Fruit growers lose much of the picking day to carrying full crates out of the rows. They need a four-wheel, battery-electric carrier robot that follows a picker, shuttles between taught points or is driven by hand. Each one is built to order for a single grower, who repairs it on the farm with ordinary tools.

It works among people in rain, dust and mud, at 0 to 40 °C. It must not bruise fruit or tear the sward when it turns. Emergency stops to ISO 13850 must be within reach on both sides, and no single electrical fault may defeat them. Two people must be able to push a dead carrier out of the row. Crates are loaded from either side or the rear.

The maker has a general fabrication and machine shop, and regional suppliers of castings, forgings, mouldings, gears, electronics and stock parts.

| Need | Target or limit |
|---|---|
| Volume | 50 a year |
| Payload | 300 kg |
| Crates | twelve of 20 kg, 520 × 365 × 305 mm, interlocking two high |
| Empty mass | 400 kg at most |
| Length × width × height, closed | 2,400 × 1,450 × 1,150 mm at most |
| Loading height, empty | 650 mm at most |
| Ground clearance, loaded | 110 mm at least |
| Speed on the level | 2.5 m/s at least |
| Slope, loaded | climb 15°; park on it with 1.5 times the holding torque needed |
| Headland turn | outer radius 4 m at most |
| Running time | 8 h at a mean of 400 W |
| Charging | within 10 h, from a 100 V, 15 A outlet |
| Contact at 0.25 m/s, loaded, down 15° | stops before anything rigid is reached |
| Sorting table | 40 kg laden; four 22 mm legs, 1,250 × 490 mm apart |

The designer's answer:

**What the slope asks of the wheels**

I size for 700 kg: the 400 kg limit plus the payload. On 15° the slope pulls with 700 × 9.81 × sin 15° = 1.78 kN. On a 220 mm tyre radius that is 391 N m, and a rolling resistance of 0.05 adds 73. Four driven wheels need 116 N m each; two would need 232. I drive all four.

A central motor would need a differential and jointed shafts, in the space where I want the battery. Motors in the wheels leave the belly free. A motor that fits the rim gives 17 N m, so direct drive is out. Stepped planets give 45/30 × 93/18 = 7.75:1, hence 132 N m before losses and 125 rated, with 250 at peak. At 130 rpm the wheel runs at 3.0 m/s. A spring-applied brake of 20 N m on each rotor holds 155 N m at the wheel, 620 in all.

The hub turns on a fixed 42CrMo4 axle, 30 mm across. The tyre's middle is 72 mm from the knuckle, so a static 1.72 kN bends the axle with 124 N m. Three times that in a rut gives 371 N m / 2,557 mm³ = 145 MPa. The outboard 6204 bearing carries 1.05 kN at rest and the inboard 6006 carries 0.67. The rim is split: six screws free its outer ring, and the tyre comes off while the motor stays shut. A new one is filled with foam through its valve; how a grower gets that done has to be worked out.

**Turning without tearing grass**

Skid steering needs no linkage, but the wheelbase of 1,250 exceeds the track of 1,064, so the tyres would scrub sideways through every turn. I steer the front wheels on upright kingpins. The 4 m turn needs about 25° on the inner wheel; the linkage gives 34° inside and 27° outside.

One 200 N m servo turns a 105 mm crank and pulls the centre link with 1.9 kN. Shared between two 115 mm steering arms, that is 110 N m a wheel. I estimate that a loaded wheel standing on grass needs 100, which must be tested. If one wheel is held fast at full lock and droop, the servo's peak asks an estimated 267 MPa of the link. Link and steering arms are therefore S355, 15 mm thick.

**Keeping four tyres down and the fruit whole**

A rocking front axle would keep all tyres on the ground, but would pass every rut to the crates. I give each wheel two parallel arms, 118 mm long, and a coil-over damper. The spring's 100 N/mm becomes 35 at the wheel, as (70/118)² = 0.35. The payload takes 736 N / 35 = 21 mm of the 51 mm of bump travel. The tie rods have the arms' length and angle, so the toe stays as a wheel rises.

The arms also take the drive's reaction. At peak torque the tyre pushes with 1.14 kN at the ground, and the lower arm's outer end sees 3.2 kN along the carrier. Each 8 mm plate then bends to 169 MPa between its sleeves. At 6 mm it would be 300, beyond S235.

**A low bed over a dry enough belly**

The floor lies at 588 mm, on members of 40 × 40 × 2 tube over two rails of 40 × 60 × 2. Half the payload on one rail, over the 1,250 between the towers, gives 1,475 × 1.25 / 8 = 230 N m and 36 MPa. The gates stand 1,130 apart inside, so three crates fit across and two along, in two layers.

The side gates fall toward the rear. They hang straight down when open, and two toggle latches lock each. Sockets on their ribs take the table's legs. The gates' fall would lift the front rests by 51 mm, so the front sockets sit that much lower on their ribs, and four equal legs stand level.

At 50 a year I avoid press tools. Body, towers, arms and gates are laser-cut, folded or sawn steel, welded and painted. Folds keep a 3 mm inside radius, except in the hood, the antenna bracket and the 5 mm channel under the steering servo. Pivot seats are reamed after welding, because heat moves them. The three wheel castings, 200 of each a year, justify sand patterns in A356; shell and cover are turned only at seats and joints, the rim ring all over. Motors, gear sets, brakes, dampers, latches and electrical units are bought.

**Being touched, being stopped, being pushed**

Each bumper bar is pinned to two sprung rods, one through a slot, so either end can give by itself for 50 mm. A collar on each rod forces a normally closed switch open. Loaded and down 15°, the brakes slow the carrier by 620 / 0.22 / 660 = 4.3 m/s² less 2.5 for the slope. From 0.25 m/s it stands after 18 mm of braking, 12.5 mm of delay and 3 to 4 mm before the switch opens: about 34 mm. If it rolls free for 30 ms of that delay it needs 47.

A mushroom stop sits on each flank. Stops and bumper switches run in two channels to two force-guided relays; either drops the contactor and sets the brakes. A small buffer battery can open the brakes of a dead carrier for pushing.

**Leads, building and repair**

Each motor lead leaves through the hollow axle and plugs into the belly's wall. A front one is clipped to a stay on the knuckle, then hangs in a free loop to the tower, so steering and travel bend it to a 40 mm radius at worst. For an 11 mm lead that is tight: it needs a rating for such flexing, or a wider loop.

The frame and body are welded and painted first. Suspension, hubs and steering follow, then the bumpers, the electrics from above and through the nose's hatch, and last the floor and gates. Afterwards a side door reaches fuse, contactor, left driver and buffer battery, and a hatch behind the nose reaches the computer.

**Check against the brief**

- Volume: met; no process needs more than patterns and jigs.
- Payload and crates: met for room and rail strength; rough-ground running is to be tested.
- Mass: met. The rated figure is 320 kg; the pieces add up nearer 360, which I use for the stopping distance.
- Size: met, 2,095 × 1,280 × 1,006 mm over bumpers, hinge ears and antenna.
- Loading height: met, 588 mm; crates also pass the 882 mm rear opening.
- Clearance: met, 127 mm under the towers at full bump.
- Speed: met, 3.0 m/s.
- Climbing 15°: to be tested. 116 N m against 125 leaves little for soft ground, and I expect the motors to cut back after some 15 minutes.
- Parking: 620 / 391 = 1.6 times at the brakes' rated torque. To be tested, as a tenth less gives 1.4 and calls for stronger brakes.
- Turn: met, about 3.3 m at the bumper's corner.
- Running time: 51.2 V × 70 Ah / 400 W = 9.0 h, so met with a new battery in mild weather; near 0 °C, to be tested. Once aged below 62.5 Ah, the battery must be replaced. Loaded driving without a break gives about 5 h.
- Charging: 70 Ah / 9 A = 7.8 h plus the final taper; to be tested.
- Contact stop: missed if the carrier rolls free for the whole 50 ms, as it then overruns the stroke: 16 mm of rolling, 41 of braking and 4 before the switch opens make 61. Before release the stroke must grow to at least 70 mm, with the bars further out; how far the front one must go to clear the tyres, and how its longer rods clear the tower, has to be worked out. The delay and the brakes' torque are still to be tested, as brakes a tenth weaker would need 74 mm. So is the tyres' grip: this braking takes 0.45, and where wet grass gives less, the stroke must grow further, and below 0.27 no stroke is long enough, so such slopes must be ruled out.
- Table: met for leg size and spacing, with four equal legs. Its 100 N a leg, 38 mm from two screws 72 mm apart, loads them sideways with only 53 N.
- Following, shuttling, farm repair, stops, fault tolerance, pushing, weather, fruit and sward: to be tested. The stops also need the yellow ground of ISO 13850, where the model has red paint. On a dead carrier the servo's brake locks the steering, so a release has to be added.

Some weak spots stay open. The belly sheds rain and drains, but is not watertight, and both batteries, drivers, converter, fuse and inertial sensor in it have no stated sealing: they need sealed cases. With one end pushed home, the front bar clears a steered tyre by an estimated 4 mm at full bump, which mud can fill; moving the bar out must widen it. With the rear gate hanging open, the rear camera looks through the gate's middle window and loses the sides of its view.

That last one rules out backing, as the open gate also stands only 35 mm inside the rear bumper's face. A proximity switch in the right post therefore looks for a steel plate on the gate, 2 mm away when the gate is shut. Until it finds the plate, the computer doesn't back the carrier, except while the rescue switch is held to free someone caught at the front. The switch has two opposite outputs, so a broken lead counts as an open gate.

The longer bumper stroke isn't in the model yet: it still has 50 mm.

design.py (build123d, millimetres) builds the pieces and their assembly, and ends with product, the parts list, where each made piece names the folder of its shop programs. Its other words: bodies: what moves as one, the first standing still; joins: how the copies of a body hold; joints: a tree, each at 0 in the pose drawn; stops: copies that meet at the end of a range; loops: pins that close a linkage; couples: gears, screws, belts and cables; followers: pushed along until they touch; rolls: how it runs on the floor; springs: their two ends; cables: drawn only; order: each copy with the way it comes from, and how far; show: about six seconds of the product at work; along: threaded on before the wire is fixed; carries: the load of its use; yearly: how many are made in a year; spec: the ratings, loads, sizes and flows of such a product; drives: what moves each axis; tools: tool points with their payload. Part 1 of 5:

FILE: design.py
"""Four-wheel orchard carrier. The nose points to -y; +x is the carrier's left."""

import math
from functools import cache

from build123d import *


# ---- Body. Its panels share one origin: on the ground, midway between the axles.
SHEET = 2
BEND = 3  # inside radius of 2 and 3 mm sheet, except in the hood and the antenna bracket
HALF = 590
HALF_FACE, HALF_CHIN, HALF_TAIL, HALF_GAP = 472, 395, 486, 441
HALF_BELLY = 402
Y_FACE, Y_BROW, Y_BACK = -924, -755, -690
BED = 1480
Y_POST = Y_BACK + BED
Y_SHOULDER, Y_TAIL, Y_BELLY = 820, 1000, 340
Z_TOP, Z_POST, Z_CREASE, Z_FLOOR, Z_SKIRT, Z_CHIN, Z_KNEE = 920, 765, 744, 588, 520, 440, 358
Z_BELLY = 250
INNER = HALF - SHEET
CHIN_SHEET = 3
FLOOR_GAP, FLOOR_SEAL = 1.4, 2  # round the bed floor, and the foam strip that is squeezed into it
HATCH, Z_HATCH, HATCH_LAP, HATCH_PITCH = (1000, 240), 755, 24, 160  # service opening in the nose's back
HATCH_TAPE, HATCH_GAP, LID_NUT_D = 6, 4, 7.1  # a lid is screwed down on long clinch nuts, which let it squeeze its foam tape by a third
HATCH_SCREWS = [(k * HATCH_PITCH, Z_HATCH + s * (HATCH[1] + HATCH_LAP) / 2) for k in range(-3, 4) for s in (-1, 1)]
HATCH_SCREWS += [(s * (HATCH[0] + HATCH_LAP) / 2, Z_HATCH) for s in (-1, 1)]
DRIP, DRIP_FALL, Z_DRIP = (1070, 14), 15, Z_HATCH + HATCH[1] / 2 + HATCH_LAP + 8  # sheds the rain past the hatch's upper edge
DRAIN, CHIN_DRAINS = 6, (744, 196)
DOOR, DOOR_AT = (290, 120), (-50, 452)  # in the belly's left side, before the fuse, the contactor, the drivers and the tow battery
DOOR_SCREWS = [(DOOR_AT[0] + x, DOOR_AT[1] + s * (DOOR[1] + HATCH_LAP) / 2) for x in (-140, 0, 140) for s in (-1, 1)]
DOOR_SCREWS += [(DOOR_AT[0] + s * (DOOR[0] + HATCH_LAP) / 2, DOOR_AT[1]) for s in (-1, 1)]
FLANK_LONG = math.hypot(HALF - HALF_FACE, Y_BROW - Y_FACE - SHEET)
SLOPE_LONG = math.hypot(Y_BROW - Y_FACE, Z_TOP - Z_CREASE)
SLOPE_ANGLE = math.atan2(Z_TOP - Z_CREASE, Y_BROW - Y_FACE)
SLOPE = Plane((0, Y_BROW, Z_TOP), (1, 0, 0), (0, -math.sin(SLOPE_ANGLE), math.cos(SLOPE_ANGLE)))
FACE = Plane((0, Y_FACE, 0), (1, 0, 0), (0, -1, 0))
NOSE_BACK = Plane((0, Y_BACK, 0), (1, 0, 0), (0, -1, 0))
TAIL = Plane((0, Y_TAIL, 0), (-1, 0, 0), (0, 1, 0))
SIDES = (1, -1)  # left, right
SIDE = {s: Plane((s * HALF, 0, 0), (0, s, 0), (s, 0, 0)) for s in SIDES}
FLANK = {s: Plane((s * HALF_FACE, Y_FACE + SHEET, 0), (HALF - HALF_FACE, s * (Y_BROW - Y_FACE - SHEET), 0),
                  (s * (Y_BROW - Y_FACE - SHEET), HALF_FACE - HALF, 0)) for s in SIDES}

# ---- Console: places on the slope are (across, up from the brow).
PLAY = 0.3  # round the barrel of a panel switch
SCREEN_AT, SCREEN, SCREEN_CUT, SCREEN_DEEP = (-62, -128), (302, 200), (270, 168), 16
SCREEN_SCREWS = [(SCREEN_AT[0] + i * 143, SCREEN_AT[1] + j * 70) for i in (-1, 1) for j in (-1, 1)]
KEY_PLACES = [(-251, -74 - 56 * k) for k in range(3)]
COLUMNS = [243 + 58 * k for k in range(5)]
ROW_1, ROW_2 = -85, -142
LIT_PLACES = [(COLUMNS[k], ROW_1) for k in (0, 1, 3, 4)]
PATCH_PLACES = [(COLUMNS[2], ROW_1), (COLUMNS[0], ROW_2)]
TOGGLE_PLACES = [(COLUMNS[1], ROW_2), (COLUMNS[2], ROW_2), (183, -178)]
SELECTOR_AT, JOYSTICK_AT = (COLUMNS[3], ROW_2), (183, -72)
RUN_PLACES = [(-110, 704), (2, 704)]
STOP_AT = (104, 632)  # along the flank from its front edge, and above the ground
FLANK_PLACES = [(46, 570 + 60 * k) for k in range(3)]  # on the left flank: on-off selector, rescue selector, reset button
HOOD_X, HOOD_OUT, HOOD_DOWN, HOOD_TOE = (-305, 110), 60, 230, 9
PERCH_X, PERCH_OUT = (-493, -351), 106  # bracket of the disc antenna
DISC_AT, STUB_AT, AERIAL_LEAD_AT = (-422, -812), (-530, -721), (-422, -56)
TNC_OUT = 57
CAMERA_AT, CAMERA_PLATE, CAMERA_SLOT, CAMERA_STUD = (-51, 519), (272, 82, 3), (204, 36), 117
CAMERA_EYES, PROJECTOR_AT, PROJECTOR = [(x, 0) for x in (-60, 0, 60)], (36, 0), (14, 10)
REAR_CAMERA_AT = (0, 490)
INLET_AT, INLET, INLET_PITCH, INLET_HOLE = (22, 462), 82, 60, 46
ISOLATOR_AT = (170, 450)  # on the left side
LAMP_AT = (462, 660)
BOX_AT, BOX_PITCH = (870, 672), (96, 114)  # a junction box in each post
POST_SCREWS = [(BOX_AT[0] + s * BOX_PITCH[0] / 2, BOX_AT[1] - s * BOX_PITCH[1] / 2) for s in SIDES]

# ---- Frame
TUBE, TUBE_WALL, RAIL_HIGH, RAIL_X = 40, 2, 60, 298
Z_FRAME = Z_FLOOR - SHEET - TUBE / 2
Z_UNDER = Z_FRAME - TUBE / 2
Z_RAIL_FOOT = Z_UNDER - RAIL_HIGH
EDGE_X = INNER - TUBE / 2
CROSS_Y = (Y_BACK + TUBE / 2, 12 - Y_BELLY, 0, Y_BELLY - 12, Y_POST - TUBE / 2)
TAIL_Y = 915
CROSS_HOLES, TAIL_HOLES = (-520, 0, 520), (-320, 0, 320)
SCREWED_Y = (CROSS_Y[0], CROSS_Y[2], CROSS_Y[4])
FLOOR_HOLES = [(x, y) for y in SCREWED_Y for x in CROSS_HOLES] + [(x, TAIL_Y) for x in TAIL_HOLES]
RING_PLACES = [(x, CROSS_Y[4]) for x in CROSS_HOLES if x]
RIVET_NUT_D = 9

# ---- Gates. Across a gate, sizes run outward from its hinge axis.
HINGE_OUT, Z_HINGE = 25, 570
GATE_IN = -2 * HINGE_OUT  # inner face of the panel
TOP_RAIL, LOW_RAIL, RIB = 25, (50, 30), (40, 20)
GATE_WALL, GATE_GAP, Z_LOW_RAIL = 1.5, 3, 615
GATE_FALL = (Z_TOP - Z_POST) / BED  # the side gates follow the line from nose to post
GATE_Y = (Y_BACK + GATE_GAP, Y_POST - GATE_GAP)
WINDOWS, Z_SILL, WINDOW_BROW, WINDOW_CORNER = ((-610, -250), (-145, 213), (302, 715)), 657, 70, 10
RIB_Y = (-235, 255, 680)
LOW_RAIL_Y, TAIL_RAIL_HALF = (-638, 690), 390
TAIL_WINDOW, TAIL_WINDOW_PITCH, Z_TAIL_WINDOW = (216, 92), 288, 675
EAR, EAR_R, EAR_HIGH, HINGE_D, HINGE_WASHER = 8, 20, 62, 10, 2
HINGE_PLAY, HINGE_SHOULDER = 0.5, 12
EAR_SCREW = (-14, 44)  # closes the hole through which the low rail vents in welding, and is waxed
SOCKET_D, SOCKET_WALL, SOCKET_LONG, SOCKET_OUT, SOCKET_DROP = 27, 2, 150, 10, 8
SOCKET_REST = 10  # a bolt across the foot of the tube, on which a leg stands
TAB, TAB_PITCH, TAB_DOWN = (24, 100, 3), 72, 125
LATCH_HOOK, LATCH_HOLES, CATCH_HOLES, LATCH_SHEET = 30, (-11, -36), ((9.5, -7), (9.5, 7)), 1.2
LATCH_PIVOT, BAIL_PIVOT = (0, 0, 8.4), (-7, 0, 6.4)  # shut, the bail lies 1.6 past centre
BAIL_WIRE, BAIL_HALF, HOOK_WIDE, SADDLE_AT = 2.5, 11, 15, LATCH_HOOK - 4
# With the welded gate hung and shut, one jig drills the rivet holes of a latch in the top rail and of its catch in the body.
BAIL_STRETCH = 0.3  # the jig sets the catch so much further off than the free bail reaches: it pulls with about 350 N
HOOK_PAST, RIVET_HOLE = 3, 4.1  # hook line beyond the gate's opening; hole for the latches' 4 mm blind rivets
GATE_SWITCH_AT, GATE_SWITCH_LONG, SWITCH_BOSS = (986, 615), 30, (20, 8)  # in the right post's wall, flush with it; the tapped boss behind
GATE_TARGET, TARGET_GAP = (24, 18), 2  # the plate on the rear gate that the switch finds: height, depth; how far off it passes

# ---- Bumpers. Sizes run inward from the middle of the face.
Y_BUMPERS, Z_BUMPERS = (-985, 1110), (356, 332)
BUMPER_KNEE, BUMPER_TIP, BUMPER_SWEEP = 417, 612, 76
BUMPER_HIGH, BUMPER_BOSS, BUMPER_SHEET, BUMPER_DEEP = 54, (111, 153, 89), 3, 24
BUMPER_SLOTS, BUMPER_SLOT, FLANGE_SHORT = (78, 218, 358), (54, 16), 30
RELIEF_DEEP, RELIEF_LONG, RELIEF_RAMP = 18, 80, 60  # in the ends of the front bar's lower flange: room for the steered tyres when one rod is home
ROD_D, BUMPER_TRAVEL = 25, 50  # a person who steps up on the rear bar with 1,500 N bends one rod with 100 MPa
ROD_PIN, ROD_PIN_AT, LUG, LUG_SLOT = (8, 45), 33, (20, 8), 6
LUG_GAP = BUMPER_HIGH - 2 * (BUMPER_SHEET + LUG[1])  # the lugs are welded to the bar's face and flanges
ROD_HEAD = LUG_GAP - 0.5
HANGER_ATS = (95, Y_BUMPERS[1] - Y_TAIL + SHEET)  # front, rear
HANGER_SPAN, HANGER_WIDE, HANGER_SHEET, HANGER_FOOT = 120, 80, 4, 28
HANGER_PLATE, HANGER_BOLTS = (HANGER_WIDE + 8, HANGER_SPAN + 48), (44, HANGER_SPAN + 26)
ROD_PLAY, ROD_FLANGE = 0.2, 36  # in its bushes, and their flange
COLLAR, COLLAR_HUB, COLLAR_CUP, COLLAR_RAMP = (45, 54), 16, 35, (3.5, 6)
COLLAR_SCREW, HANGER_SLOT = 40, 8  # the collar's long screw stands out of the hanger's side
SWITCH_AT, SWITCH_PUSH = HANGER_SPAN / 2, 3  # along the hanger; how far the collar presses the plunger, which opens at 1.5
BUMPER_SPRING = dict(wire=2.5, outer=33, active_coils=11, free_length=129)  # a pair gives way at 90 N and is home at 215 N

# ---- Suspension, for the left side: x from the centre line, y from the axle.
WHEELBASE, TRACK, TYRE_R = 1250, 1064, 220
PLATE, CHEEK, TOWER_GAP = 4, 6, 90
FORK_PLAY = 0.3  # a tube is so much shorter than its fork, which the bolt then draws onto it
PIVOT_X, PIVOT_Z, PIVOT_RISE = 270, 200, 100
PIVOT_HOLE, PIVOT_D, DAMPER_TUBE = 12.5, 18, 22  # for the M12 bolts; the tubes that the bushes and the damper's eyes run on
ARM_LONG, ARM_DROOP, ARM_R, ARM_GAP, ARM_PLATE = 118, 10, 20, 68, 8
ARM_RANGE = (-8, 25)
SLEEVE_D, SLEEVE_LONG, BUSH_WALL, BUSH_LONG = 28, TOWER_GAP - 2.7, 1, 12
DAMPER_ON_ARM, DAMPER_TOP, DAMPER_EYE, SPRING_SEAT = 70, (330, 420), 20, 36
CHEEK_LEAD = (-15.5, 40.5)
ROAD_SPRING = dict(wire=10, outer=58, active_coils=9, free_length=179)  # 100 N/mm, 35 N/mm at the wheel: the payload takes 21 of 51 mm
SPRING_FITTED, PRELOAD_THREAD = 168, 35  # the ring's M35 x 1.5 is 33.4 inside, and passes over the damper's eye
WEB_X, WEB_Z = 232, (185, 480)
KEEL_WIDE, KEEL_HIGH, KEEL_SHEET, Z_KEEL = 160, 60, 3, 270
SERVO_SHEET = 5  # the front keel's, whose floor holds the servo upright against the centre link's pull


def on_arm(along, lift=0):
    """(x, z) of a point on the lower arm, raised by lift degrees from the empty ride height."""
    a = math.radians(lift - ARM_DROOP)
    return PIVOT_X + along * math.cos(a), PIVOT_Z + along * math.sin(a)


def damper_long(lift=0):
    return math.dist(on_arm(DAMPER_ON_ARM, lift), DAMPER_TOP)


OUTER_X, OUTER_Z = on_arm(ARM_LONG)

# ---- Steering
KINGPIN_X, KINGPIN_D, KINGPIN_IN, KINGPIN_HEAD = 440, 16, 32, (22, 4)
KINGPIN_GROOVE, KINGPIN_LOCK = (13, 8.2), 17  # for its set screw, so far from the knuckle's end
BLOCK = (40, 50, 100)  # along the axle, along the carrier, upright
JAW, JAW_ROOT, JAW_R, JAW_GAP = 12, (-32, -10), 20, BLOCK[2] + 2.6
LEVER, STEER_END = 10, (-10, 115)
STEER_ARM, STEER_ARM_TOP = 15, 5  # its thickness; its upper face, above the axle
CRANK_X, CRANK_LONG, CRANK_SCREWS, CRANK_RANGE = -150, 105, 20, (-32, 32)
CRANK_BORE, CRANK_DOWEL, DOWEL_SEAT, DOWEL_AT = 16.1, 8, 7.97, (0, CRANK_SCREWS)
IDLER_X, Z_IDLER_RAIL = WEB_X, 310
IDLER_D, IDLER_SLEEVE_D, IDLER_SLEEVE_LONG = 25, 35, SLEEVE_LONG - 1  # its bolt is tightened to 60 N m
IDLER_BUSH_WALL, IDLER_BUSH_LONG, IDLER_FLANGE = 1.5, 11.5, 35
BALL_WIDE, BALL_BORE, ROD_END_OUT, JAM_NUT, TIE_HEX = 24, 10, 32, 6, 19
Y_TIE = STEER_END[1] - WHEELBASE / 2
Y_CRANK = Y_TIE + CRANK_LONG
Z_TIE = TYRE_R + STEER_ARM_TOP + BALL_WIDE / 2
TIE_LONG = ARM_LONG  # as long as the arms and parallel to them, so the toe stays as the wheel rises
LINK_HALF, Z_LINK_BALL = KINGPIN_X + STEER_END[0] - (OUTER_X - PIVOT_X), Z_TIE + PIVOT_Z - OUTER_Z
LINK, LINK_BOSS, LINK_PIN, LINK_WASHER, WASHER = (32, 15), 50, (16, 20), 3.5, 3
LINK_END = 13  # beyond a rod end's bolt, so that its neck passes at full droop
Z_CENTRE_LINK = Z_LINK_BALL - (BALL_WIDE + LINK[1]) / 2
Z_CRANK = Z_CENTRE_LINK - LINK[1] / 2 - BUSH_WALL + LINK_PIN[1] + LEVER / 2
SERVO_D, SERVO_PCD, SERVO_NOSE = 100, 84, 56
# A front wheel's lead bends close round the knuckle to a clip on a stay, and so keeps 7 mm from cheek, damper and spring at every lock and height.
# From there 430 mm of it hang free to a clip on the tower, and bend to a radius of 40 at the least.
LEAD_BEND, LEAD_TOE, STAY_CLIP = 34, 25, (-25, -105)  # its radius; how far it turns past straight ahead; the clip, from the kingpin
TOWER_CLIP, TOWER_CLIP_RISE = (150, 330), 33  # that clip's screw on the tower plate, and how steeply the lead climbs inward through it
LOOP_AT, LOOP_WAY = (270, 180, 212), (-0.7, 0.66, 0.27)  # the free loop's middle at rest, and its heading there
CLIP_D, CLIP_BAND, CLIP_LINER, CLIP_SCREW, CLIP_HOLE = 10, (12, 0.8), 1.5, 13, 5.5
CLIP_HIGH, CLIP_LEGS = CLIP_D / 2 + CLIP_LINER + CLIP_BAND[1], 2 * CLIP_BAND[1] + 0.2

# ---- In-wheel drive: z runs outward from the tyre's middle plane.
TYRE_HALF, CARCASS_R, LUGS, LUG_WIDE = 58, 201, 11, 25
BEAD_R, FLANGE_R, FLANGE_IN, FLANGE_OUT = 101.5, 116, 38, 46
DISC_Z, BOSS, BOSS_STEP, CAP = 36, (36, 48), (30, 44), (23, 58)  # the boss, its step and the cap: radius, height
VALVE_AT, VALVE_D, VALVE_TURN = (93.5, 39.5), 6, 100  # its seat on the rim ring: radius, height; it leans inward at 45 degrees
DRUM_R, RING_SEAT, LEDGE_R, LEDGE_Z, FLOOR_Z, RIM_Z = 91, 88, 76, 22, 29, 25
COVER_Z, COVER_FLOOR, SPIGOT, SEAL_Z = -56, -50, (86.2, -29), -70
COVER_SCREWS, COVER_PCD, RING_SCREWS, RING_PCD = 6, 192.5, 8, 166
SEAT_Z = KINGPIN_X + BLOCK[0] / 2 - TRACK / 2  # the axle's collar on the knuckle
AXLE_D, AXLE_COLLAR, AXLE_NECK, AXLE_TIP, AXLE_BORE, AXLE_HEX = 30, 40, 25, 20, 13, 21
AXLE_NUT, HUB_WASHER = (45, 7), (17, 30, 3)
AXLE_TAIL, AXLE_END = SEAT_Z - BLOCK[0] - AXLE_NUT[1] - 3, 54.5
AXLE_MOUTH = (25, 17)  # across and deep: a steered wheel's lead begins its bend in this cone
KEY, KEY_DEEP = (8, 7), 4
AXLE_KEY, CARRIER_KEY = (SEAT_Z - 19.5, 36), (-37, 20)
INNER_BEARING, ROTOR_BEARING, OUTER_BEARING = (30, 55, 13), (25, 42, 13), (20, 47, 14)  # all sealed
INNER_Z, ROTOR_Z, OUTER_Z_HUB, ROTOR_SHIM = -61, -23, 28, 2
# Each hub is gauged from the joint face of drum and cover to the two inner rings, and gets shims of 0.5 to 1.5 in steps of 0.1,
# so that the stack on the axle is as long as the outer rings stand apart, within 0.05, and the nut puts no load on the balls.
BEARING_SHIM = (20, 28, 1)
CARRIER_Z, CARRIER_WEB, STATOR_Z = INNER_Z + INNER_BEARING[2], (-43, -37), (-45, -15)
LEAD_D, LEAD_Z, LEAD_WINDOW = 11, -41, 12  # the wheel's lead, and where its cores leave the axle
STATOR_BORE, STATOR_D, MAGNET_D = 112, 152, 168
ROTOR_HUB, ROTOR_FLATS, ROTOR_WEB, ROTOR_SPIGOT, ROTOR_SCREWS, ROTOR_PCD = 52, 48, (-8, -4), 149, 6, 158
BRAKE_D, BRAKE_HIGH, BRAKE_PCD = 100, 26, 84
GEAR_MODULE, SUN_TEETH, PLANET_TEETH, RING_TEETH = 1.25, 30, (45, 18), 93  # each planet meshes the sun with one gear and the ring with the other
SUN_Z, RING_Z = (-1, 7), (8, 21)
RATIO = PLANET_TEETH[0] / SUN_TEETH * RING_TEETH / PLANET_TEETH[1]
SEAT_TIGHT, SUN_LUG, SUN_LUG_DEEP = 0.02, 8, 4  # the aluminium seats leave the C3 bearings their play; retaining compound keeps the rings from creeping when hot
BOND, TYRE_SQUEEZE = 0.03, 0.75  # glue line under the stator; what the rim presses the tyre by

# ---- Bought electrical units: size, place, and pitch of the screws from below
UNITS = {
    "battery": ((480, 250, 220), (0, 160), (440, 200)),
    "left driver": ((130, 200, 52), (205, -160), (100, 170)),
    "right driver": ((130, 200, 52), (-205, -160), (100, 170)),
    "contactor": ((60, 80, 72), (358, -170), (0, 60)),
    "fuse": ((40, 110, 40), (358, -20), (0, 90)),
    "converter": ((100, 160, 45), (-60, -190), (0, 130)),
    "imu": ((60, 44, 24), (-60, -55), (44, 0)),
    "charger": ((66, 240, 130), (-358, -160), (0, 200)),
    "tow battery": ((60, 100, 70), (362, 100), (0, 76)),
}
BATTERY_POSTS = [(-190, -90), (190, -90)]
EARTH_AT, EARTH_WASHER, EARTH_RING = (-385, -10), 1.2, 0.8
NOSE_UNITS = {"computer": ((200, 120, 66), (150, -795), (170, 0)), "receiver": ((110, 80, 36), (-200, -795), (84, 0))}
BOARD, BOARD_AT, BOARD_PITCH, STANDOFF = (160, 100, 1.6), (-55, -795), (150, 90), 20
GROMMET_HOLE, GROMMET_BORE = 25, 19
Z_HARNESS, LANES = 500, (130, -130, -180)  # computer, stop board and tail harness, above the towers
FRONT_LEAD, REAR_LEAD, SERVO_LEAD, CHIN_LEAD = (65, 400), (310, 350), (CRANK_X - 130, 423), (-110, -880)
NOSE_GROMMETS = [(x, Z_HARNESS) for x in LANES]
REAR_GROMMETS = NOSE_GROMMETS[2:]
FRONT_SOCKETS, REAR_SOCKETS = ([(s * x, z) for s in SIDES] for x, z in (FRONT_LEAD, REAR_LEAD))
WHEEL_SOCKET, SERVO_SOCKET = 32, 16  # their threads
LEAD_SOCKET_DEEP, LEAD_PLUG_OUT, ISOLATOR_DEEP, ISOLATOR_STUDS = 24, {WHEEL_SOCKET: 70, SERVO_SOCKET: 42}, 48, 22
BOARD_PLUGS = {"supply": (-58, 40), "lamps": (-38, 40), "rear bumper": (-18, 40), "contactor": (4, 40), "brakes": (24, 40), "tow battery": (44, 40),
               "front bumper": (-56, -40), "right stop": (-36, -40), "left stop": (-16, -40), "rescue": (10, -40), "reset": (36, -40), "heartbeat": (54, -40)}

# Standard parts. Heads: diameter or width across flats, and height.
HEADS = {"ISO4762": {4: (7, 4), 5: (8.5, 5), 6: (10, 6), 8: (13, 8), 10: (16, 10)},
         "ISO7380": {3: (5.7, 1.65), 4: (7.6, 2.2), 5: (9.5, 2.75), 6: (10.5, 3.3), 8: (14, 4.4)},
         "ISO4017": {6: (10, 4), 12: (18, 7.5)}}
NYLOCS = {4: (7, 3.2, 5), 5: (8, 4.7, 6.2), 6: (10, 5.2, 7), 8: (13, 6.8, 9.2), 10: (16, 8.4, 11.4), 12: (18, 10.8, 14.4)}
SUNK_HEAD = 2.24  # of a countersunk screw, in diameters
FOOT = (Align.CENTER, Align.CENTER, Align.MIN)
CUT = Mode.SUBTRACT


# ---- Sketch and feature helpers
def rounded(points, radii):
    """A face through points; radii gives the corners that are rounded, by their index."""
    face = Face(Wire.make_polygon([(*p, 0) for p in points]))
    for k, r in radii.items():
        face = face.fillet_2d(r, [v for v in face.vertices() if math.dist((v.X, v.Y), points[k]) < 1e-6])
    return face


def folded(line, thick=SHEET, bend=BEND):
    """The section of a folded sheet: one skin follows line, and the metal lies to its left."""
    ways = [(Vector(*b) - Vector(*a)).normalized() for a, b in zip(line, line[1:])]
    other, radii = [], {}
    for k, p in enumerate(line):
        a, b = ways[max(k - 1, 0)], ways[min(k, len(ways) - 1)]
        q = Vector(*p) + Vector(-a.Y - b.Y, a.X + b.X) * (thick / (1 + a.dot(b)))
        other.append((q.X, q.Y))
        if 0 < k < len(line) - 1:
            left = a.cross(b).Z > 0
            radii[k], radii[2 * len(line) - 1 - k] = bend + thick * left, bend + thick * (not left)
    return rounded([*line, *other[::-1]], radii)


def mirrored(half):
    """A whole outline from its half at +x."""
    return [*half, *((-x, y) for x, y in half[::-1] if x)]


def pierce(plane, places, d, deep=SHEET + 2):
    """Round holes at places on a plane, to that depth on both sides of it."""
    with Locations(plane), Locations(*places):
        Cylinder(d / 2, 2 * deep, mode=CUT)


def spun(profile, radii=None):
    """The half section of a round piece from (radius, z) points, ready to revolve about z."""
    return Plane.XZ * rounded(profile, radii or {})


def ring(bore, outside, z0, z1):
    return [(bore / 2, z0), (outside / 2, z0), (outside / 2, z1), (bore / 2, z1)]


def round_part(profile, radii=None):
    with BuildPart() as part:
        revolve(spun(profile, radii), Axis.Z)
    return part.part


def circle_of(count, pcd, start=0):
    return [(pcd / 2 * math.cos(a), pcd / 2 * math.sin(a)) for a in (math.radians(start + k * 360 / count) for k in range(count))]


def corners_of(pitch, at=(0, 0)):
    return sorted({(at[0] + i * pitch[0] / 2, at[1] + j * pitch[1] / 2) for i in (-1, 1) for j in (-1, 1)})


def box_tube(wide, high, long, wall=TUBE_WALL):
    """A length of hollow section along z, about its middle."""
    with BuildPart() as tube:
        with BuildSketch():
            RectangleRounded(wide, high, 2 * wall)
            RectangleRounded(wide - 2 * wall, high - 2 * wall, wall, mode=CUT)
        extrude(amount=long / 2, both=True)
    return tube.part


def gate_top(y):
    return Z_TOP - (y - Y_BACK) * GATE_FALL


def gate_under(y):
    """Height of the top rail's underside."""
    return gate_top(y) - TOP_RAIL * math.hypot(1, GATE_FALL)


def latch_frames(side):
    """Where the two latches of a gate lie, x toward the catch. Side 0 is the rear gate."""
    if not side:
        return [Location(Plane((s * (HALF_GAP + HOOK_PAST - LATCH_HOOK), Y_TAIL, Z_POST - TOP_RAIL / 2 - SHEET), (s, 0, 0), (0, 1, 0))) for s in SIDES]
    ends = ((Y_BACK - HOOK_PAST + LATCH_HOOK, -1), (Y_POST + HOOK_PAST - LATCH_HOOK, 1))
    return [Location(Plane((side * HALF, y, (gate_top(y) + gate_under(y)) / 2 - SHEET), (0, w, -w * GATE_FALL), (side, 0, 0))) for y, w in ends]


def catch_frames(side):
    """The three catches on a side panel: two of its own gate, and one of the rear gate."""
    return [frame * Pos(LATCH_HOOK, 0) for frame in (*latch_frames(side), latch_frames(0)[SIDES.index(side)])]


# ---- Body panels
def make_side_panel(side):
    """Flank, skirt, belly side and the outside of the rear post, folded from one blank."""
    plan = [(HALF_FACE, Y_FACE + SHEET), (HALF, Y_BROW), (HALF, Y_SHOULDER), (HALF_TAIL, Y_TAIL), (HALF_GAP, Y_TAIL)]
    belly = [(HALF_BELLY, Z_BELLY), (HALF, Z_KNEE), (HALF, Z_SKIRT)]
    top = Z_TOP - SHEET
    low, rise = Z_CREASE - 1.2, (top - Z_CREASE - 0.1) / FLANK_LONG
    level = low + rise * (FLANK_LONG - 2)
    with BuildPart() as panel:
        extrude(Pos(0, 0, Z_SKIRT) * folded(plan), top - Z_SKIRT, dir=(0, 0, 1))
        extrude(Plane.XZ * folded(belly), Y_BELLY, both=True)
        with BuildSketch(Plane.YZ):  # the bed's opening, and the lower top of the post
            Polygon((Y_BACK, Z_FLOOR), (Y_POST, Z_FLOOR), (Y_POST, Z_POST - SHEET), (Y_TAIL + 1, Z_POST - SHEET),
                    (Y_TAIL + 1, Z_TOP), (Y_BACK, Z_TOP), align=None)
        extrude(amount=HALF + 1, mode=CUT)
        with BuildSketch(FLANK[1]):  # the flank's edge under the slope, level through the bend
            Polygon((-1, low - rise), (FLANK_LONG - 2, level), (-1, Z_TOP + 5), align=None)
        extrude(amount=5, both=True, mode=CUT)
        with Locations((HALF, Y_BROW - 96, level)):
            Box(HALF, 200, 10, align=FOOT, mode=CUT)
        pierce(FLANK[1], [STOP_AT, *(FLANK_PLACES if side > 0 else [])], 22 + PLAY)
        pierce(TAIL, [(-LAMP_AT[0], LAMP_AT[1])], 22 + PLAY)
        for frame in catch_frames(1):
            pierce(frame, CATCH_HOLES, RIVET_HOLE)
        fitting = ISOLATOR_AT if side > 0 else INLET_AT
        pierce(SIDE[1], [fitting], INLET_HOLE)
        pierce(SIDE[1], corners_of((INLET_PITCH, INLET_PITCH), fitting), 4.5)
        if side > 0:
            with BuildSketch(SIDE[1]), Locations(DOOR_AT):
                RectangleRounded(*DOOR, 15)
            extrude(amount=2 * SHEET, both=True, mode=CUT)
            pierce(SIDE[1], DOOR_SCREWS, LID_NUT_D)
        else:
            mirror(about=Plane.YZ, mode=Mode.REPLACE)
    return panel.part


def make_nose_skin():
    """Top, console slope and front face."""
    tangent = (BEND + SHEET) * math.tan(SLOPE_ANGLE / 2)
    with BuildPart() as skin:
        extrude(Plane.YZ * folded([(Y_BACK, Z_TOP), (Y_BROW, Z_TOP), (Y_FACE, Z_CREASE), (Y_FACE, Z_CHIN)]), HALF, both=True)
        with BuildSketch(SLOPE):  # the slope narrows to the face
            Polygon((HALF, -tangent), (HALF_FACE, tangent - SLOPE_LONG), (HALF_FACE, -SLOPE_LONG - 5), (HALF, -SLOPE_LONG - 5), align=None)
            mirror(about=Plane.YZ)
        extrude(amount=12, both=True, mode=CUT)
        with BuildSketch(FACE):  # the face, with its cut lower corners
            Polygon((HALF_FACE, Z_CREASE), (HALF_FACE, Z_SKIRT), (HALF_CHIN, Z_CHIN), (HALF, Z_CHIN), (HALF, Z_CREASE), align=None)
            mirror(about=Plane.YZ)
            with Locations(CAMERA_AT):
                SlotOverall(*CAMERA_SLOT)
        extrude(amount=5, both=True, mode=CUT)
        with BuildSketch(SLOPE), Locations(SCREEN_AT):
            RectangleRounded(*SCREEN_CUT, 5)
        extrude(amount=4, both=True, mode=CUT)
        pierce(SLOPE, SCREEN_SCREWS, 4.5)
        pierce(SLOPE, [*KEY_PLACES, *LIT_PLACES, PATCH_PLACES[0]], 16 + PLAY)
        pierce(SLOPE, [*TOGGLE_PLACES, PATCH_PLACES[1]], 12 + PLAY)
        pierce(SLOPE, [SELECTOR_AT], 22 + PLAY)
        pierce(SLOPE, [JOYSTICK_AT], 30 + PLAY)
        pierce(SLOPE, [AERIAL_LEAD_AT], GROMMET_HOLE)
        pierce(FACE, RUN_PLACES, 22 + PLAY)
        pierce(FACE, corners_of((2 * CAMERA_STUD, 0), CAMERA_AT), 4.5)
        pierce(Plane.XY.offset(Z_TOP), [STUB_AT], 16 + PLAY)
    return skin.part


def make_chin():
    """Floor of the nose; it carries the computer and the front bumper."""
    top = (HALF_FACE - 2, Z_SKIRT - 2.1)
    with BuildPart() as chin:
        section = folded([(-top[0], top[1]), (-HALF_CHIN, Z_CHIN), (HALF_CHIN, Z_CHIN), top], CHIN_SHEET)
        extrude(FACE.offset(-SHEET) * section, Y_BACK - Y_FACE - 2 * SHEET, dir=(0, 1, 0))
        floor = Plane.XY.offset(Z_CHIN)  # its holes
        pierce(floor, [p for _, at, pitch in NOSE_UNITS.values() for p in corners_of(pitch, at)], 6.6)
        pierce(floor, corners_of(BOARD_PITCH, BOARD_AT), 4.2)
        pierce(floor, [CHIN_LEAD], GROMMET_HOLE)
        pierce(floor, corners_of(CHIN_DRAINS, (0, (Y_FACE + Y_BACK) / 2)), DRAIN)
        pierce(floor, [p for s in SIDES for p in corners_of(HANGER_BOLTS, (s * RAIL_X, Y_BUMPERS[0] + HANGER_ATS[0] + HANGER_SPAN / 2))], 9)
    return chin.part


def make_nose_wing():
    """Closes the nose above a front tyre."""
    inside = FLANK[1].offset(-SHEET)
    a, b = inside.from_local_coords((2, 0, 0)), inside.from_local_coords((FLANK_LONG - 1, 0, 0))
    with BuildPart() as wing:
        with BuildSketch():
            Polygon((HALF_FACE - 14, a.Y), (a.X, a.Y), (b.X, b.Y), (INNER, Y_BROW + 2), (INNER, Y_BACK - SHEET), (HALF_FACE - 14, Y_BACK - SHEET), align=None)
        extrude(amount=SHEET / 2, both=True)
    return wing.part


def make_nose_back():
    with BuildPart() as wall:
        with BuildSketch():
            Polygon(*mirrored([(HALF_CHIN, Z_CHIN), (HALF_FACE, Z_SKIRT), (INNER, Z_SKIRT), (INNER, Z_TOP - SHEET)]), align=None)
            with Locations((0, Z_HATCH)):
                RectangleRounded(*HATCH, 15, mode=CUT)
        extrude(amount=SHEET)
        pierce(Plane.XY, HATCH_SCREWS, LID_NUT_D)
        pierce(Plane.XY, NOSE_GROMMETS, GROMMET_HOLE)
    return wall.part


def make_lid(opening, at, screws):
    with BuildPart() as lid:
        with BuildSketch():
            RectangleRounded(opening[0] + 2 * HATCH_LAP, opening[1] + 2 * HATCH_LAP, 12)
        extrude(amount=SHEET)
        pierce(Plane.XY, [(x - at[0], y - at[1]) for x, y in screws], 5.5)
    return lid.part


def make_hatch():
    return make_lid(HATCH, (0, Z_HATCH), HATCH_SCREWS)


def make_service_door():
    return make_lid(DOOR, DOOR_AT, DOOR_SCREWS)


def make_drip_strip():
    with BuildPart() as strip:
        with BuildSketch():
            Rectangle(*DRIP, align=(Align.CENTER, Align.MIN))
        extrude(amount=SHEET)
    return strip.part


def shelf_on_slope(span, cheek):
    """A channel that stands on the slope, its back level with the nose's top. cheek: (y, z) outline of its sides."""
    with BuildPart() as shelf:
        section = folded([(span[1], Z_CREASE), (span[1], Z_TOP), (span[0], Z_TOP), (span[0], Z_CREASE)], bend=SHEET)
        extrude(FACE * section, Y_BROW - Y_FACE, dir=(0, 1, 0))
        with BuildSketch(Plane.YZ):
            Polygon(*cheek, align=None)
        extrude(amount=HALF, both=True, mode=Mode.INTERSECT)
    return shelf.part


def on_slope(down, out=0):
    p = SLOPE.from_local_coords((0, -down, out))
    return p.Y, p.Z


def shelf_back():
    """The back edge of such a channel: square through its bends, then along the slope."""
    y, z = on_slope(2 * SHEET / math.sin(SLOPE_ANGLE))
    return [(y, Z_TOP), (y, z)]


def make_hood():
    front = Y_BROW - HOOD_OUT
    return shelf_on_slope(HOOD_X, [*shelf_back(), on_slope(HOOD_DOWN), on_slope(HOOD_DOWN, HOOD_TOE), (front, Z_TOP - 3 * SHEET), (front, Z_TOP)])


def make_antenna_bracket():
    front = Y_BROW - PERCH_OUT
    with BuildPart() as bracket:
        add(shelf_on_slope(PERCH_X, [*shelf_back(), on_slope((PERCH_OUT - 4) / math.cos(SLOPE_ANGLE)), on_slope((PERCH_OUT - 4) / math.cos(SLOPE_ANGLE), 4), (front, Z_TOP)]))
        pierce(Plane.XY.offset(Z_TOP), [DISC_AT], 16.5)  # for the 5/8-11 UNC survey stud
    return bracket.part


def make_post_wall(side):
    with BuildPart() as wall:
        section = folded([(HALF_GAP, Y_TAIL - SHEET), (HALF_GAP, Y_POST), (INNER, Y_POST)])
        extrude(Pos(0, 0, Z_UNDER) * section, Z_POST - SHEET - Z_UNDER, dir=(0, 0, 1))
        pierce(Plane.YZ.offset(HALF_GAP), POST_SCREWS, 6.6)
        if side < 0:
            pierce(Plane.YZ.offset(HALF_GAP), [GATE_SWITCH_AT], 12 + PLAY)
            mirror(about=Plane.YZ, mode=Mode.REPLACE)
    return wall.part


def make_post_cap():
    outline = [(HALF_GAP, Y_POST), (HALF, Y_POST), (HALF, Y_SHOULDER), (HALF_TAIL, Y_TAIL), (HALF_GAP, Y_TAIL)]
    with BuildPart() as cap:
        extrude(rounded(outline, {k: BEND + SHEET for k in (0, 2, 3)}), SHEET / 2, both=True)
    return cap.part


def make_tail_skirt():
    with BuildPart() as skirt:
        with BuildSketch():
            Polygon(*mirrored([(160, Z_CHIN), (240, Z_SKIRT), (HALF_GAP, Z_SKIRT), (HALF_GAP, Z_FLOOR)]), align=None)
            with Locations(REAR_CAMERA_AT):
                SlotOverall(*CAMERA_SLOT, mode=CUT)
        extrude(amount=-SHEET)
        pierce(Plane.XY, corners_of((2 * CAMERA_STUD, 0), REAR_CAMERA_AT), 4.5)
    return skirt.part


def make_bed_floor():
    gap = FLOOR_GAP
    half = [(INNER - gap, Y_BACK + gap), (INNER - gap, Y_POST - gap), (HALF_GAP - gap, Y_POST - gap), (HALF_GAP - gap, Y_TAIL - SHEET - gap)]
    with BuildPart() as floor:
        extrude(rounded(mirrored(half), {k: BEND for k in range(8)}), SHEET, dir=(0, 0, 1))
        pierce(Plane.XY, FLOOR_HOLES, 7.5)
    return floor.part


def make_belly_floor():
    with BuildPart() as floor:
        with BuildSketch():
            Rectangle(2 * (HALF_BELLY - 1), 2 * (Y_BELLY - SHEET))
        extrude(amount=CHIN_SHEET)
        pierce(Plane.XY, [p for _, at, pitch in UNITS.values() for p in corners_of(pitch, at)], 6.6)
        pierce(Plane.XY, corners_of((760, 640)), DRAIN)
        pierce(Plane.XY, [EARTH_AT], 5)
    return floor.part


def make_belly_wall(grommets, sockets, servo=()):
    lift = SHEET * math.hypot(1, (Z_KNEE - Z_BELLY) / (HALF - HALF_BELLY))
    notch = (RAIL_X + TUBE / 2 + 0.3, RAIL_X - TUBE / 2 - 0.3)
    half = [(HALF_BELLY - 1, Z_BELLY), (HALF_BELLY - 1, Z_BELLY + lift - 0.5), (INNER, Z_KNEE + lift - 1), (INNER, Z_UNDER), (notch[0], Z_UNDER),
            (notch[0], Z_RAIL_FOOT), (notch[1], Z_RAIL_FOOT), (notch[1], Z_UNDER)]
    with BuildPart() as wall:
        extrude(rounded(mirrored(half), {2: BEND + 1, 13: BEND + 1}), SHEET / 2, both=True)
        pierce(Plane.XY, grommets, GROMMET_HOLE)
        pierce(Plane.XY, sockets, WHEEL_SOCKET + PLAY)
        if servo:
            pierce(Plane.XY, [servo], SERVO_SOCKET + PLAY)
    return wall.part


def make_camera_plate():
    with BuildPart() as plate:
        with BuildSketch():
            RectangleRounded(*CAMERA_PLATE[:2], 14)
            SlotOverall(*CAMERA_SLOT, mode=CUT)
        extrude(amount=CAMERA_PLATE[2])
        pierce(Plane.XY, corners_of((2 * CAMERA_STUD, 0)), 4)
    return plate.part


# ---- Frame
def make_cross_member(long, holes=()):
    with BuildPart() as member:
        add(box_tube(TUBE, TUBE, long))
        if holes:
            with Locations(Plane((0, TUBE / 2, 0), (0, 0, 1), (0, 1, 0))), Locations(*[(x, 0) for x in holes]):
                CounterSinkHole(RIVET_NUT_D / 2, 5, 2 * TUBE_WALL, 90)
    return member.part


CROSS_LONG = 2 * EDGE_X - TUBE
MAIN_RAIL_LONG = Y_TAIL - SHEET - Y_BACK


def make_plain_member():
    return make_cross_member(CROSS_LONG)


def make_floor_member():
    return make_cross_member(CROSS_LONG, CROSS_HOLES)


def make_tail_member():
    return make_cross_member(2 * HALF_GAP, TAIL_HOLES)


def make_edge_rail():
    return box_tube(TUBE, TUBE, BED)


def make_main_rail():
    return box_tube(TUBE, RAIL_HIGH, MAIN_RAIL_LONG)


def make_tower_plate():
    edge, lobe, foot = PIVOT_X + 22, DAMPER_TOP[0] + 22, PIVOT_Z - 22
    half = [(80, foot + 45), (125, foot), (edge, foot), (edge, 340), (lobe, 400), (lobe, 440), (RAIL_X + TUBE / 2 + 4, Z_RAIL_FOOT)]
    with BuildPart() as plate:
        extrude(rounded(mirrored(half), {k: 18 for k in range(14) if k not in (6, 7)}), PLATE / 2, both=True)
        with BuildSketch():
            with Locations((-120, 400), (120, 400)):
                RectangleRounded(180, 110, 20)
            with Locations((-160, 265), (160, 265)):
                RectangleRounded(100, 100, 20)
        extrude(amount=PLATE, both=True, mode=CUT)
        pierce(Plane.XY, corners_of((2 * PIVOT_X, PIVOT_RISE), (0, PIVOT_Z + PIVOT_RISE / 2)), PIVOT_HOLE)
        pierce(Plane.XY, corners_of((2 * DAMPER_TOP[0], 0), (0, DAMPER_TOP[1])), PIVOT_HOLE)
        pierce(Plane.XY, corners_of((2 * TOWER_CLIP[0], 0), (0, TOWER_CLIP[1])), CLIP_HOLE)
    return plate.part


def make_tower_web():
    with BuildPart() as web:
        with BuildSketch():
            Rectangle(TOWER_GAP, WEB_Z[1] - WEB_Z[0])
            with Locations((0, -70), (0, 70)):
                SlotOverall(100, 44, rotation=90, mode=CUT)
        extrude(amount=PLATE / 2, both=True)
    return web.part


KEEL_LONG = WHEELBASE / 2 - TOWER_GAP / 2 - PLATE - Y_BELLY


def make_keel(servo=False):
    """Braces a tower against the belly; the front one carries the steering servo. y runs from the belly's wall."""
    half, thick = KEEL_WIDE / 2, SERVO_SHEET if servo else KEEL_SHEET
    with BuildPart() as keel:
        extrude(Plane.XZ * folded([(-half, KEEL_HIGH), (-half, 0), (half, 0), (half, KEEL_HIGH)], thick, bend=thick), KEEL_LONG, dir=(0, -1, 0))
        with BuildSketch(), Locations((0, Y_TIE + Y_BELLY)):  # lets mud out
            SlotOverall(72, 28)
        extrude(amount=thick, mode=CUT)
        if servo:
            pierce(Pos(0, Y_CRANK + Y_BELLY), [(0, 0)], SERVO_NOSE + 6, thick)
            pierce(Pos(0, Y_CRANK + Y_BELLY), circle_of(4, SERVO_PCD, 45), 9, thick)
    return keel.part


def make_idler_rail():
    """Carries the steering's idler, between the belly and the front tower. z runs from the belly's wall."""
    with BuildPart() as rail:
        add(Pos(0, 0, KEEL_LONG / 2) * box_tube(TUBE, TUBE, KEEL_LONG))
        pierce(Plane.XZ, [(0, -Y_CRANK - Y_BELLY)], IDLER_SLEEVE_D + 0.2, TUBE)
    return rail.part


# ---- Gates
def make_window(corners):
    """A gate's window, with its corners cut off."""
    with BuildSketch() as window:
        Polygon(*corners, align=None)
        chamfer(window.vertices(), WINDOW_CORNER)
    return window.sketch


def make_side_gate_panel():
    with BuildPart() as panel:
        with BuildSketch():
            Polygon((GATE_Y[0], Z_FLOOR), (GATE_Y[1], Z_FLOOR), *((y, gate_under(y) - SHEET) for y in GATE_Y[::-1]), align=None)
            for a, b in WINDOWS:
                add(make_window([(a, Z_SILL), (b, Z_SILL), (b, gate_top(b) - WINDOW_BROW), (a, gate_top(a) - WINDOW_BROW)]), mode=CUT)
        extrude(amount=SHEET / 2, both=True)
    return panel.part


Z_TAIL_RAIL = Z_POST - SHEET - TOP_RAIL
TAIL_PANE = make_window([(i * TAIL_WINDOW[0] / 2, j * TAIL_WINDOW[1] / 2) for i, j in ((-1, -1), (1, -1), (1, 1), (-1, 1))])


def make_rear_gate_panel():
    with BuildPart() as panel:
        with BuildSketch():
            Polygon(*mirrored([(HALF_GAP - GATE_GAP, Z_FLOOR), (HALF_GAP - GATE_GAP, Z_TAIL_RAIL)]), align=None)
            with Locations((0, Z_TAIL_WINDOW)), GridLocations(TAIL_WINDOW_PITCH, 0, 3, 1):
                add(TAIL_PANE, mode=CUT)
        extrude(amount=SHEET / 2, both=True)
    return panel.part


def latch_span(side):
    a, b = latch_frames(side)
    return (a.position - b.position).length


def top_rail_long(side):
    return round(latch_span(side) + 2 * (LATCH_HOOK - HOOK_PAST - GATE_GAP) - 2 * abs(side))


def make_top_rail(side):
    with BuildPart() as rail:
        add(box_tube(TOP_RAIL, TOP_RAIL, top_rail_long(side), GATE_WALL))
        pierce(Plane((0, TOP_RAIL / 2, 0), (0, 0, 1), (0, 1, 0)), [(s * (latch_span(side) / 2 + x), 0) for s in SIDES for x in LATCH_HOLES], RIVET_HOLE)
    return rail.part


def make_side_low_rail():
    return box_tube(*LOW_RAIL, LOW_RAIL_Y[1] - LOW_RAIL_Y[0], GATE_WALL)


def make_rear_low_rail():
    return box_tube(*LOW_RAIL, 2 * TAIL_RAIL_HALF, GATE_WALL)


Z_RIB = Z_LOW_RAIL + LOW_RAIL[1] / 2


def rib_long(k):
    return gate_under(RIB_Y[k]) - SHEET - Z_RIB


def tab_z(k):
    return gate_top(RIB_Y[k]) - TAB_DOWN


def make_gate_rib(k):
    """Upright of a side gate, from z = 0, mitred under the top rail. The first two carry a socket."""
    with BuildPart() as rib:
        add(Pos(0, 0, rib_long(k)) * box_tube(*RIB, 2 * rib_long(k), GATE_WALL))
        split(bisect_by=Plane((0, 0, rib_long(k)), z_dir=(0, GATE_FALL, 1)), keep=Keep.BOTTOM)
        if k < 2:
            with Locations(Plane.XZ.offset(RIB[1] / 2)), Locations(*corners_of((0, TAB_PITCH), (0, tab_z(k) - Z_RIB))):
                CounterSinkHole(RIVET_NUT_D / 2, 5, 2 * GATE_WALL, 90)
    return rib.part


def make_rear_gate_rib():
    return box_tube(*RIB, Z_TAIL_RAIL - Z_RIB, GATE_WALL)


def make_gate_target():
    """Stands on the rear gate's outside, before the switch in the post when the gate is shut. x runs up, y outward."""
    high, deep = GATE_TARGET[0] / 2, GATE_TARGET[1] / 2
    with BuildPart() as target:
        extrude(rounded([(-high, -deep), (high, -deep), (high, deep), (-high, deep)], {2: 4, 3: 4}), PLATE / 2, both=True)
    return target.part


def make_switch_boss():
    return round_part(ring(12, SWITCH_BOSS[0], 0, SWITCH_BOSS[1]))


def make_gate_switch():
    """Its sensing face is z = 0."""
    long = GATE_SWITCH_LONG
    return round_part([(0, 0), (5.5, 0), (6, 0.5), (6, long - 2), (4, long), (0, long)])


def make_hinge_ear():
    """Closes the end of the low rail; its straight outer edge rests on the skirt when the gate hangs open."""
    inner, foot = GATE_IN + SHEET, Z_LOW_RAIL - LOW_RAIL[1] / 2 - Z_HINGE - 2
    outline = [(inner, foot), (-EAR_R, foot), (-EAR_R, -EAR_R), (EAR_R - 2, -EAR_R), (HINGE_OUT, 25), (HINGE_OUT, EAR_HIGH), (inner, EAR_HIGH)]
    with BuildPart() as ear:
        extrude(rounded(outline, {1: 4, 2: EAR_R - 1, 3: EAR_R - 1, 4: 20, 5: 14}), EAR / 2, both=True)
        pierce(Plane.XY, [(0, 0), EAR_SCREW], 8, EAR)
    return ear.part


def make_hinge_lug():
    outline = [(-HINGE_OUT, -44), (EAR_R - 1, -EAR_R + 2), (EAR_R - 1, EAR_R - 2), (-HINGE_OUT, EAR_R - 2)]
    with BuildPart() as lug:
        extrude(rounded(outline, {1: EAR_R, 2: EAR_R - 2}), EAR / 2, both=True)
        pierce(Plane.XY, [(0, 0)], HINGE_D + 0.2, EAR)
    return lug.part


def make_socket_tube():
    with BuildPart() as tube:
        revolve(spun(ring(SOCKET_D - 2 * SOCKET_WALL, SOCKET_D, -SOCKET_LONG, 0)), Axis.Z)
        pierce(Plane.XZ, [(0, SOCKET_REST - SOCKET_LONG)], 6.5, SOCKET_D)
    return tube.part


RIB_OUT = GATE_IN + SHEET + RIB[0] / 2
TAB_REACH = SOCKET_OUT - SOCKET_D / 2 - RIB_OUT

def make_socket_tab():
    """x runs outward from the bolts to the tube."""
    outline = [(-TAB[0] / 2, -TAB[1] / 2), (TAB_REACH, -TAB[1] / 2), (TAB_REACH, TAB[1] / 2), (-TAB[0] / 2, TAB[1] / 2)]
    with BuildPart() as tab:
        extrude(rounded(outline, {0: 6, 3: 6}), TAB[2] / 2, both=True)
        pierce(Plane.XY, corners_of((0, TAB_PITCH)), 6.6)
    return tab.part


# ---- Bumpers: y runs inward from the face, z from its middle
BUMPER_LINE = [(-BUMPER_TIP, BUMPER_SWEEP), (-BUMPER_KNEE, 0), (BUMPER_KNEE, 0), (BUMPER_TIP, BUMPER_SWEEP)]


def make_bumper_face():
    flat, foot, high = BUMPER_BOSS
    with BuildPart() as face:
        extrude(folded(BUMPER_LINE, BUMPER_SHEET), BUMPER_HIGH / 2, both=True)
        half = [(flat, -high / 2), (foot, -BUMPER_HIGH / 2), (foot, BUMPER_HIGH / 2), (flat, high / 2)]
        extrude(Plane.XZ * rounded(mirrored(half), {k: 20 for k in (0, 3, 4, 7)}), BUMPER_SHEET, dir=(0, 1, 0))
        with BuildSketch(Plane.XZ), Locations(*[(s * x, 0) for s in SIDES for x in BUMPER_SLOTS]):
            SlotOverall(*BUMPER_SLOT)
        extrude(amount=2 * BUMPER_SHEET, both=True, mode=CUT)
    return face.part


def make_bumper_flange(relieved=False):
    """Lies against the back of the face, along its upper or lower edge, follows it over the deeper middle, and stops short of its tips."""
    flat, foot, high = BUMPER_BOSS
    sweep, rise = math.atan2(BUMPER_SWEEP, BUMPER_TIP - BUMPER_KNEE), (high - BUMPER_HIGH) / 2
    sin, cos = math.sin(sweep), math.cos(sweep)
    tip = (BUMPER_TIP - BUMPER_SHEET * sin - FLANGE_SHORT * cos, BUMPER_SWEEP + BUMPER_SHEET * cos - FLANGE_SHORT * sin)
    knee = (BUMPER_KNEE - BUMPER_SHEET * math.tan(sweep / 2), BUMPER_SHEET)
    with BuildPart() as flange:
        extrude(folded(mirrored([knee, tip][::-1])[::-1], BUMPER_DEEP, 10), high, both=True)
        extrude(Plane.XZ * folded(mirrored([(BUMPER_TIP, 0), (foot, 0), (flat, rise)]), BUMPER_SHEET), 2 * BUMPER_SWEEP, both=True, mode=Mode.INTERSECT)
        if relieved:
            with BuildSketch():
                with Locations(Pos(*tip) * Rot(0, 0, math.degrees(sweep)) * Pos(0, BUMPER_DEEP)):
                    Polygon((0, 0), (-RELIEF_LONG - RELIEF_RAMP, 0), (-RELIEF_LONG, -RELIEF_DEEP), (0, -RELIEF_DEEP), align=None)
                mirror(about=Plane.YZ)
            extrude(amount=high, both=True, mode=CUT)
    return flange.part


def make_rod_lug(slot=0):
    """A pair holds a rod's pin. One rod's pair is slotted, so the bar can swing when it is met off centre"""
    half = LUG[0] / 2 + slot / 2
    outline = [(-half - 6, BUMPER_SHEET), (half + 6, BUMPER_SHEET), (half, ROD_PIN_AT + LUG[0] / 2), (-half, ROD_PIN_AT + LUG[0] / 2)]
    with BuildPart() as lug:
        extrude(rounded(outline, {2: 8, 3: 8}), LUG[1] / 2, both=True)
        with BuildSketch(), Locations((0, ROD_PIN_AT)):
            SlotCenterToCenter(slot, ROD_PIN[0] + 0.3) if slot else Circle(ROD_PIN[0] / 2 + 0.15)
        extrude(amount=LUG[1], both=True, mode=CUT)
    return lug.part


COLLAR_Y = HANGER_SHEET + BUSH_WALL  # collar and spring bear on the flanges of the bushes, and keep them in
ROD_GROOVE = (23, 6.2)  # for the tip of the collar's screw
COLLAR_SCREW_AT = COLLAR_Y + COLLAR_HUB / 2


def rod_profile(hanger_at):
    r, head, nose, shoulder, end = (ROD_D - ROD_PLAY) / 2, ROD_HEAD / 2, ROD_PIN_AT - 11, hanger_at - BUMPER_TRAVEL, hanger_at + HANGER_SPAN + 10
    a, b = (hanger_at + COLLAR_SCREW_AT + s * ROD_GROOVE[1] / 2 for s in (-1, 1))
    return [(0, nose), (head - 1, nose), (head, nose + 1), (head, shoulder), (r, shoulder), (r, a), (ROD_GROOVE[0] / 2, a), (ROD_GROOVE[0] / 2, b), (r, b),
            (r, end - 1), (r - 1, end), (0, end)]


def make_bumper_rod(hanger_at):
    """Its head is pinned to the bar, and ends the stroke on the hanger."""
    with BuildPart() as rod:
        revolve(spun(rod_profile(hanger_at)), Axis.Z)
        pierce(Plane.XZ, [(0, ROD_PIN_AT)], DOWEL_SEAT, ROD_HEAD)
    return rod.part


HANGER_TOPS = (Z_CHIN - PLATE - Z_BUMPERS[0], Z_RAIL_FOOT - Z_BUMPERS[1])


def make_hanger(top):
    """Guides a bumper rod, whose axis is y, and carries its switch; its outer wall begins at y = 0"""
    long = top + HANGER_FOOT
    with BuildPart() as hanger:
        add(Pos(0, HANGER_SPAN / 2, long / 2 - HANGER_FOOT) * box_tube(HANGER_WIDE, HANGER_SPAN, long, HANGER_SHEET))
        pierce(Plane.XZ, [(0, 0)], ROD_D + 2 * BUSH_WALL, HANGER_SPAN + 1)
        pierce(Plane.YZ.offset(-HANGER_WIDE / 2), [(SWITCH_AT, 0)], 12 + PLAY, HANGER_SHEET + 1)
        with BuildSketch(Plane.YZ.offset(HANGER_WIDE / 2)), Locations((HANGER_SPAN / 2, 0)):
            SlotCenterToCenter(HANGER_SPAN - 2 * COLLAR_SCREW_AT, HANGER_SLOT)
        extrude(amount=-HANGER_SHEET, mode=CUT)
    return hanger.part


def make_hanger_plate():
    """Bolts a front hanger under the chin."""
    with BuildPart() as plate:
        with BuildSketch():
            RectangleRounded(*HANGER_PLATE, 8)
        extrude(amount=-PLATE)
        pierce(Plane.XY, corners_of(HANGER_BOLTS), 9, PLATE + 1)
    return plate.part


STOP_COLLAR = [(ROD_D / 2 + 0.5, 0), (COLLAR[0] / 2 - 0.5, 0), (COLLAR[0] / 2, 0.5), (COLLAR[0] / 2, COLLAR[1] - COLLAR_RAMP[1]), (COLLAR[0] / 2 - COLLAR_RAMP[0], COLLAR[1]),
               (COLLAR_CUP / 2, COLLAR[1]), (COLLAR_CUP / 2, COLLAR_HUB), (ROD_D / 2, COLLAR_HUB), (ROD_D / 2, 0.5)]
BUMPER_SPRING_FITTED = HANGER_SPAN - 2 * COLLAR_Y - COLLAR_HUB


def make_stop_collar():
    """Seats the spring in its cup. Its ramp forces the switch open, and its barrel keeps it so for the whole stroke"""
    with BuildPart() as collar:
        revolve(spun(STOP_COLLAR), Axis.Z)
        pierce(Plane.YZ.offset(-COLLAR[0] / 2), [(0, COLLAR_HUB / 2)], 6, 13)
    return collar.part


def make_spring(spring, fitted):
    """The room that its coils take"""
    return round_part(ring(spring["outer"] - 2 * spring["wire"], spring["outer"], 0, fitted))
